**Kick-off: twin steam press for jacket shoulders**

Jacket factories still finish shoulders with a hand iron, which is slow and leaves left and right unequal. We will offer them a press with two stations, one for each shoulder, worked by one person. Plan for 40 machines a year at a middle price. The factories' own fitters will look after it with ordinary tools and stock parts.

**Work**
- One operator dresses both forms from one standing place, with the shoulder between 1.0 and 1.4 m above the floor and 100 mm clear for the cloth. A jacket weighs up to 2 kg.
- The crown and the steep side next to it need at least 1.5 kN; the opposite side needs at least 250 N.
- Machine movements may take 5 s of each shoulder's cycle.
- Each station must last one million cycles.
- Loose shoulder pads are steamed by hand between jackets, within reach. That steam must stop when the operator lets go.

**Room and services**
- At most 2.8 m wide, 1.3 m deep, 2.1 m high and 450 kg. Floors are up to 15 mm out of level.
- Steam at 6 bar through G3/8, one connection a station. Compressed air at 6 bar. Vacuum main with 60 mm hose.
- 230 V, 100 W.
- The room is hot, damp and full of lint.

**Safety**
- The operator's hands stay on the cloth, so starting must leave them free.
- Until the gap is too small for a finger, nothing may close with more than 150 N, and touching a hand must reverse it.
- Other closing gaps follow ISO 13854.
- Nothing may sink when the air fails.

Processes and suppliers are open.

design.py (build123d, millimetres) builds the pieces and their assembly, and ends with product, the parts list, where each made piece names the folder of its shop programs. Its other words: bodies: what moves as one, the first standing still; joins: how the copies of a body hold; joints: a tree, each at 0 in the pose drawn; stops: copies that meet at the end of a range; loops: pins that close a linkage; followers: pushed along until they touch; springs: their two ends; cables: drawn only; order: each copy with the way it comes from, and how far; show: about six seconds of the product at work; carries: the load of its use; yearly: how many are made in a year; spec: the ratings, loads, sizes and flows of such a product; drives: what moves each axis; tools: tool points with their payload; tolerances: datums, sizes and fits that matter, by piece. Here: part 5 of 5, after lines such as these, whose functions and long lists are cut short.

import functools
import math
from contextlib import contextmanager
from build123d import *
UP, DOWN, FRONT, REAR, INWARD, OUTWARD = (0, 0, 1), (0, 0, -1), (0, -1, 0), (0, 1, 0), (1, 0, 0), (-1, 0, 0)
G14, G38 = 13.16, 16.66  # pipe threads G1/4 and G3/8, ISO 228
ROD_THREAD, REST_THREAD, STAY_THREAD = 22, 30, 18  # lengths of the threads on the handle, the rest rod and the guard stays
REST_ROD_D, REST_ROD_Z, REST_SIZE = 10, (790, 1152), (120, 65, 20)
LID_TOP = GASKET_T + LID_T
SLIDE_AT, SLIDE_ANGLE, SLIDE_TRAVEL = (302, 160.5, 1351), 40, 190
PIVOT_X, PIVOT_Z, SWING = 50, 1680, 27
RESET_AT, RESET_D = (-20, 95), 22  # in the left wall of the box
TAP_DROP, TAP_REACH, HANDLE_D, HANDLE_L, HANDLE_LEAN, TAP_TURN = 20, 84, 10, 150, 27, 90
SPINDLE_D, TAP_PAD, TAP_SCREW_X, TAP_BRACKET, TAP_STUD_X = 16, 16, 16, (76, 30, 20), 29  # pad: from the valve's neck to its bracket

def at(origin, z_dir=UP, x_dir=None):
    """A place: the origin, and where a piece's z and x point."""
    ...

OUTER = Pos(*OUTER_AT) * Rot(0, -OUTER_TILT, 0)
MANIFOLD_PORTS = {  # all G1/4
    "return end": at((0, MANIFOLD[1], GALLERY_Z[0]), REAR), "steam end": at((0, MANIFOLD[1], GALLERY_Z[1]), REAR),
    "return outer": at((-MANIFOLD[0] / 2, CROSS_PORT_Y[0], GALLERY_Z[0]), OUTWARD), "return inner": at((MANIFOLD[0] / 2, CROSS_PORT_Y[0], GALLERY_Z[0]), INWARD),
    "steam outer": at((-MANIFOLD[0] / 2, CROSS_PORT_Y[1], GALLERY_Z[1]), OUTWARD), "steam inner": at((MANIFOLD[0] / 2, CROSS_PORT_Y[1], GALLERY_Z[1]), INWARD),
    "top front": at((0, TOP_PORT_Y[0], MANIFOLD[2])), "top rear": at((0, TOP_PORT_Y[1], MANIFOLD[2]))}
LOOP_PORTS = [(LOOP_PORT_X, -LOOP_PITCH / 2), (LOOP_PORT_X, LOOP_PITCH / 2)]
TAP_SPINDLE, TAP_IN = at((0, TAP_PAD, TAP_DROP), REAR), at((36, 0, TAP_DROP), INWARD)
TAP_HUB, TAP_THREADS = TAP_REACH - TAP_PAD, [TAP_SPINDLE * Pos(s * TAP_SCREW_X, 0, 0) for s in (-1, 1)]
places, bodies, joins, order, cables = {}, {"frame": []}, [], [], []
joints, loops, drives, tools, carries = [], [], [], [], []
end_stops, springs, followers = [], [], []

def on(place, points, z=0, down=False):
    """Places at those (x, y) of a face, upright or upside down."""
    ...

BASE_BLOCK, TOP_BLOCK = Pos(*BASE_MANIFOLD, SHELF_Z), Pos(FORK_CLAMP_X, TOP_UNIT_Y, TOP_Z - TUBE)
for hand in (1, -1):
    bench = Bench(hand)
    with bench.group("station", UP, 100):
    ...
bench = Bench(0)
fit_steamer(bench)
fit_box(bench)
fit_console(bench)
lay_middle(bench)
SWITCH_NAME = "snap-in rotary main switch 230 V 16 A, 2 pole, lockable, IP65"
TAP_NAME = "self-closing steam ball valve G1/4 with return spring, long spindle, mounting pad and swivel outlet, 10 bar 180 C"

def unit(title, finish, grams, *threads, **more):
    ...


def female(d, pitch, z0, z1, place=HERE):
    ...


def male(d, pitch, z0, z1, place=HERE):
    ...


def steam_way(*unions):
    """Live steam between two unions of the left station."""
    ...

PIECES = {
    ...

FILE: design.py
    "Hand valve": unit(TAP_NAME, "brass", 300, male(G14, 1.337, 0, -6), female(G14, 1.337, 0, -11, TAP_IN), *[female(5, 0.8, 0, -11.5, thread) for thread in TAP_THREADS]),
    "Valve spindle": unit(TAP_NAME, "stainless steel", 130, female(HANDLE_D, 1.5, SPINDLE_D / 2, -4, at((0, 0, TAP_HUB), REAR))),
    "Knob": unit("tapered lever knob M10, bakelite", "black plastic", 30, female(HANDLE_D, 1.5, 0, 18)),
    "Display": unit("snap-in graphic display with keypad interface 24 V 3 W, IP65", "#14101c plastic", 190),
    "Number keypad": unit("self-adhesive membrane keypad, 20 keys", "#a9cdf0 plastic", 12),
    "Function keypad": unit("self-adhesive membrane keypad, 22 keys", "white plastic", 19),
    "Cursor keypad": unit("self-adhesive membrane keypad, 12 keys", "#a4b0e0 plastic", 8),
    "Main switch": unit(SWITCH_NAME, "#c81e1e plastic", 120),
    "Switch knob": unit(SWITCH_NAME, "#e02424 plastic", 35),
    "Reset button": unit("push button 22 mm, 24 V, 1 NO, IP65", "light grey plastic", 25, male(RESET_D, 1, 0, -12)),
    "Button nut": unit("push button lock nut M22", "grey plastic", 3, female(RESET_D, 1, 0, 5)),
    "Grommet": unit("open rubber grommet for a 25 mm hole in a 4 mm wall", "black rubber", 2, material="rubber EPDM"),
    "Trunk gland": unit("cable gland M25 with strain relief, for 18 mm", "grey plastic", 18, male(25, 1.5, 0, -8)),
    "Console gland": unit("cable gland M25 with strain relief, for 14 mm", "grey plastic", 18, male(25, 1.5, 0, -8)),
    "Cord gland": unit("cable gland M25 with strain relief, for 9 mm", "grey plastic", 18, male(25, 1.5, 0, -8)),
    "Gland nut": unit("gland lock nut M25", "grey plastic", 4, female(25, 1.5, 0, 5)),
    "Mains plug": unit("earthed mains plug 230 V 16 A", "black plastic", 45),
    "DIN rail": unit("mounting rail EN 60715 35 x 7.5 x 200", "zinc steel", 65),
    "Breaker": unit("circuit breaker 230 V 6 A, curve C, 2 pole", "light grey plastic", 220),
    "Power supply": unit("rail power supply 230 V to 24 V 4.2 A, fused", "light grey plastic", 270),
    "Safety relay": unit("configurable two-channel safety relay 24 V, 24 inputs, 8 outputs of 2 A, latching, with monitored reset and muting", "light grey plastic", 280),
    "Terminal block": unit("rail terminal block with earth terminal", "light grey plastic", 90),
    "Controller": unit("programmable controller 24 V 6 W, 24 inputs, 16 outputs", "light grey plastic", 480),
}
PIECES["Rest rod"]["threads"] = [male(REST_ROD_D, 1.5, REST_ROD_Z[1] - REST_ROD_Z[0], REST_ROD_Z[1] - REST_ROD_Z[0] - REST_THREAD)]
PIECES["Garment rest"]["threads"] = [female(REST_ROD_D, 1.5, 0, 20, at((0, 0, REST_SIZE[2] / 2), REAR))]

product = {
    "name": "Twin pneumatic steam press for jacket shoulders",
    "yearly": 40,
    "pieces": PIECES,
    "bodies": bodies,
    "joins": joins,  # pipe threads and gaskets also have sealant, and screws on moving pieces and on gaskets a locking compound for 200 C
    "joints": joints,
    "stops": end_stops,
    "loops": loops,
    "springs": springs,
    "followers": followers,
    "drives": drives,
    "tools": tools,
    # Supply rails
    #   230 V, 1 A: mains cord, main switch, 6 A breaker, power supply.
    #   Earth: from the cord to the box's stud; from there a wire each to the studs of the cover, the console and, by trunk and junction box, both frames.
    #   24 V, 4.2 A, from the power supply: controller 0.25 A, display 0.13 A, safety relay 0.15 A, switches 0.1 A.
    #   24 V through the safety relay, 2.7 A: each valve board 0.92 A, the steamer's solenoid valve 0.33 A, two dump valves and four press valves 0.08 A each.
    # Each station, by its trunk from the box to the junction box in its base
    #   Valve board outputs, fused and switched on the plus side. 1, 2: the 5/2 valves of slide and swing, 2 W each; by the multicore in the rear upright to the valve terminal.
    #   Outputs 3, 4: the steam valves, 8 W each; same multicore, then a lead each. Output 5: the vacuum valve, 2 W; its lead from the junction box,
    #   its pilot air by a tube from the air unit's branch ahead of the dump valve.
    #   Controller inputs: two open switches by way of the valve terminal; the vacuum pedal by way of the junction box; trip, start pedal and near switches from the safety relay.
    #   Safety relay inputs: stop button, start pedal and pressure switch by way of the junction box; each head's two guard switches, in series,
    #   and its near switch by way of the valve terminal; the reset button and the controller's own stop in the box.
    #   Safety relay outputs: the dump valve and the steamer's valve by leads from the junction box; the press valves by the multicore.
    #   Brakes: a pilot check valve on each cylinder's opening port keeps the head from sinking without air. The 5/2 valve's pilot air unlocks it.
    # Closing a head
    #   The dump valve gives closing air only while the start pedal is held or a near switch is made, so a stuck output or spool alone moves nothing.
    #   The head comes in on low pressure: the slide on 0.15 bar, 130 N with its weight; the swing on 1 bar, 65 N. Its guard goes ahead of it.
    #   With the guard under 10 from the bare buck the near switch is made: it mutes the guard, which then rides up on the jacket, and the press valve gives the gauge's pressure.
    #   The heads' paths cross over the buck, so they close in turn: each one's valves take their pilot air through the interlock valve of the other, which is open only with that head at home.
    # A trip
    #   A stop button or a guard drops all outputs: steam shuts, the closing air is dumped, and the 5/2 valves spring back. The pressure switch proves the dump.
    #   Opening air branches off ahead of the dump valve and is always low (slide 0.8 bar, swing 1.6 bar): the outer head goes back with under 150 N, the slide with up to 141 N.
    #   The relay latches and the controller ends its cycle; only the reset button and then the pedal start a new one.
    "cables": cables,
    "order": order,
    "show": [
        {"move": {"left slide": SLIDE_TRAVEL, "right swing": SWING}, "seconds": 1.3},
        {"move": {"tray steam": TAP_TURN}, "seconds": 0.6},
        {"move": {"left slide": 0, "right swing": 0}, "seconds": 1.2},
        {"move": {"left swing": SWING, "right slide": SLIDE_TRAVEL}, "seconds": 1.3},
        {"move": {"tray steam": 0}, "seconds": 0.6},
        {"move": {"left swing": 0, "right slide": 0}, "seconds": 1.2}],
    "carries": carries,
    "tolerances": {"together": [[f"Buck shell {side}", f"Buck plate {side}"] for side in ("left", "right")]},  # the dowel holes are reamed with shell and plate screwed together
    "spec": {"grams": 400000,
             "loads": [{"in": name, "bar": 6} for name in ("Heating tube-1", "Steam manifold-1", "Riser-1")],
             "volts": 230, "watts": 100, "mates": [["Steam inlet-1", "G3/8"], ["Steam inlet-2", "G3/8"]],
             "flows": [steam_way(*[TOP_BLOCK * MANIFOLD_PORTS[port] for port in ("steam end", "steam outer")]), steam_way(*on(OUTER, LOOP_PORTS, LID_TOP))]},
}
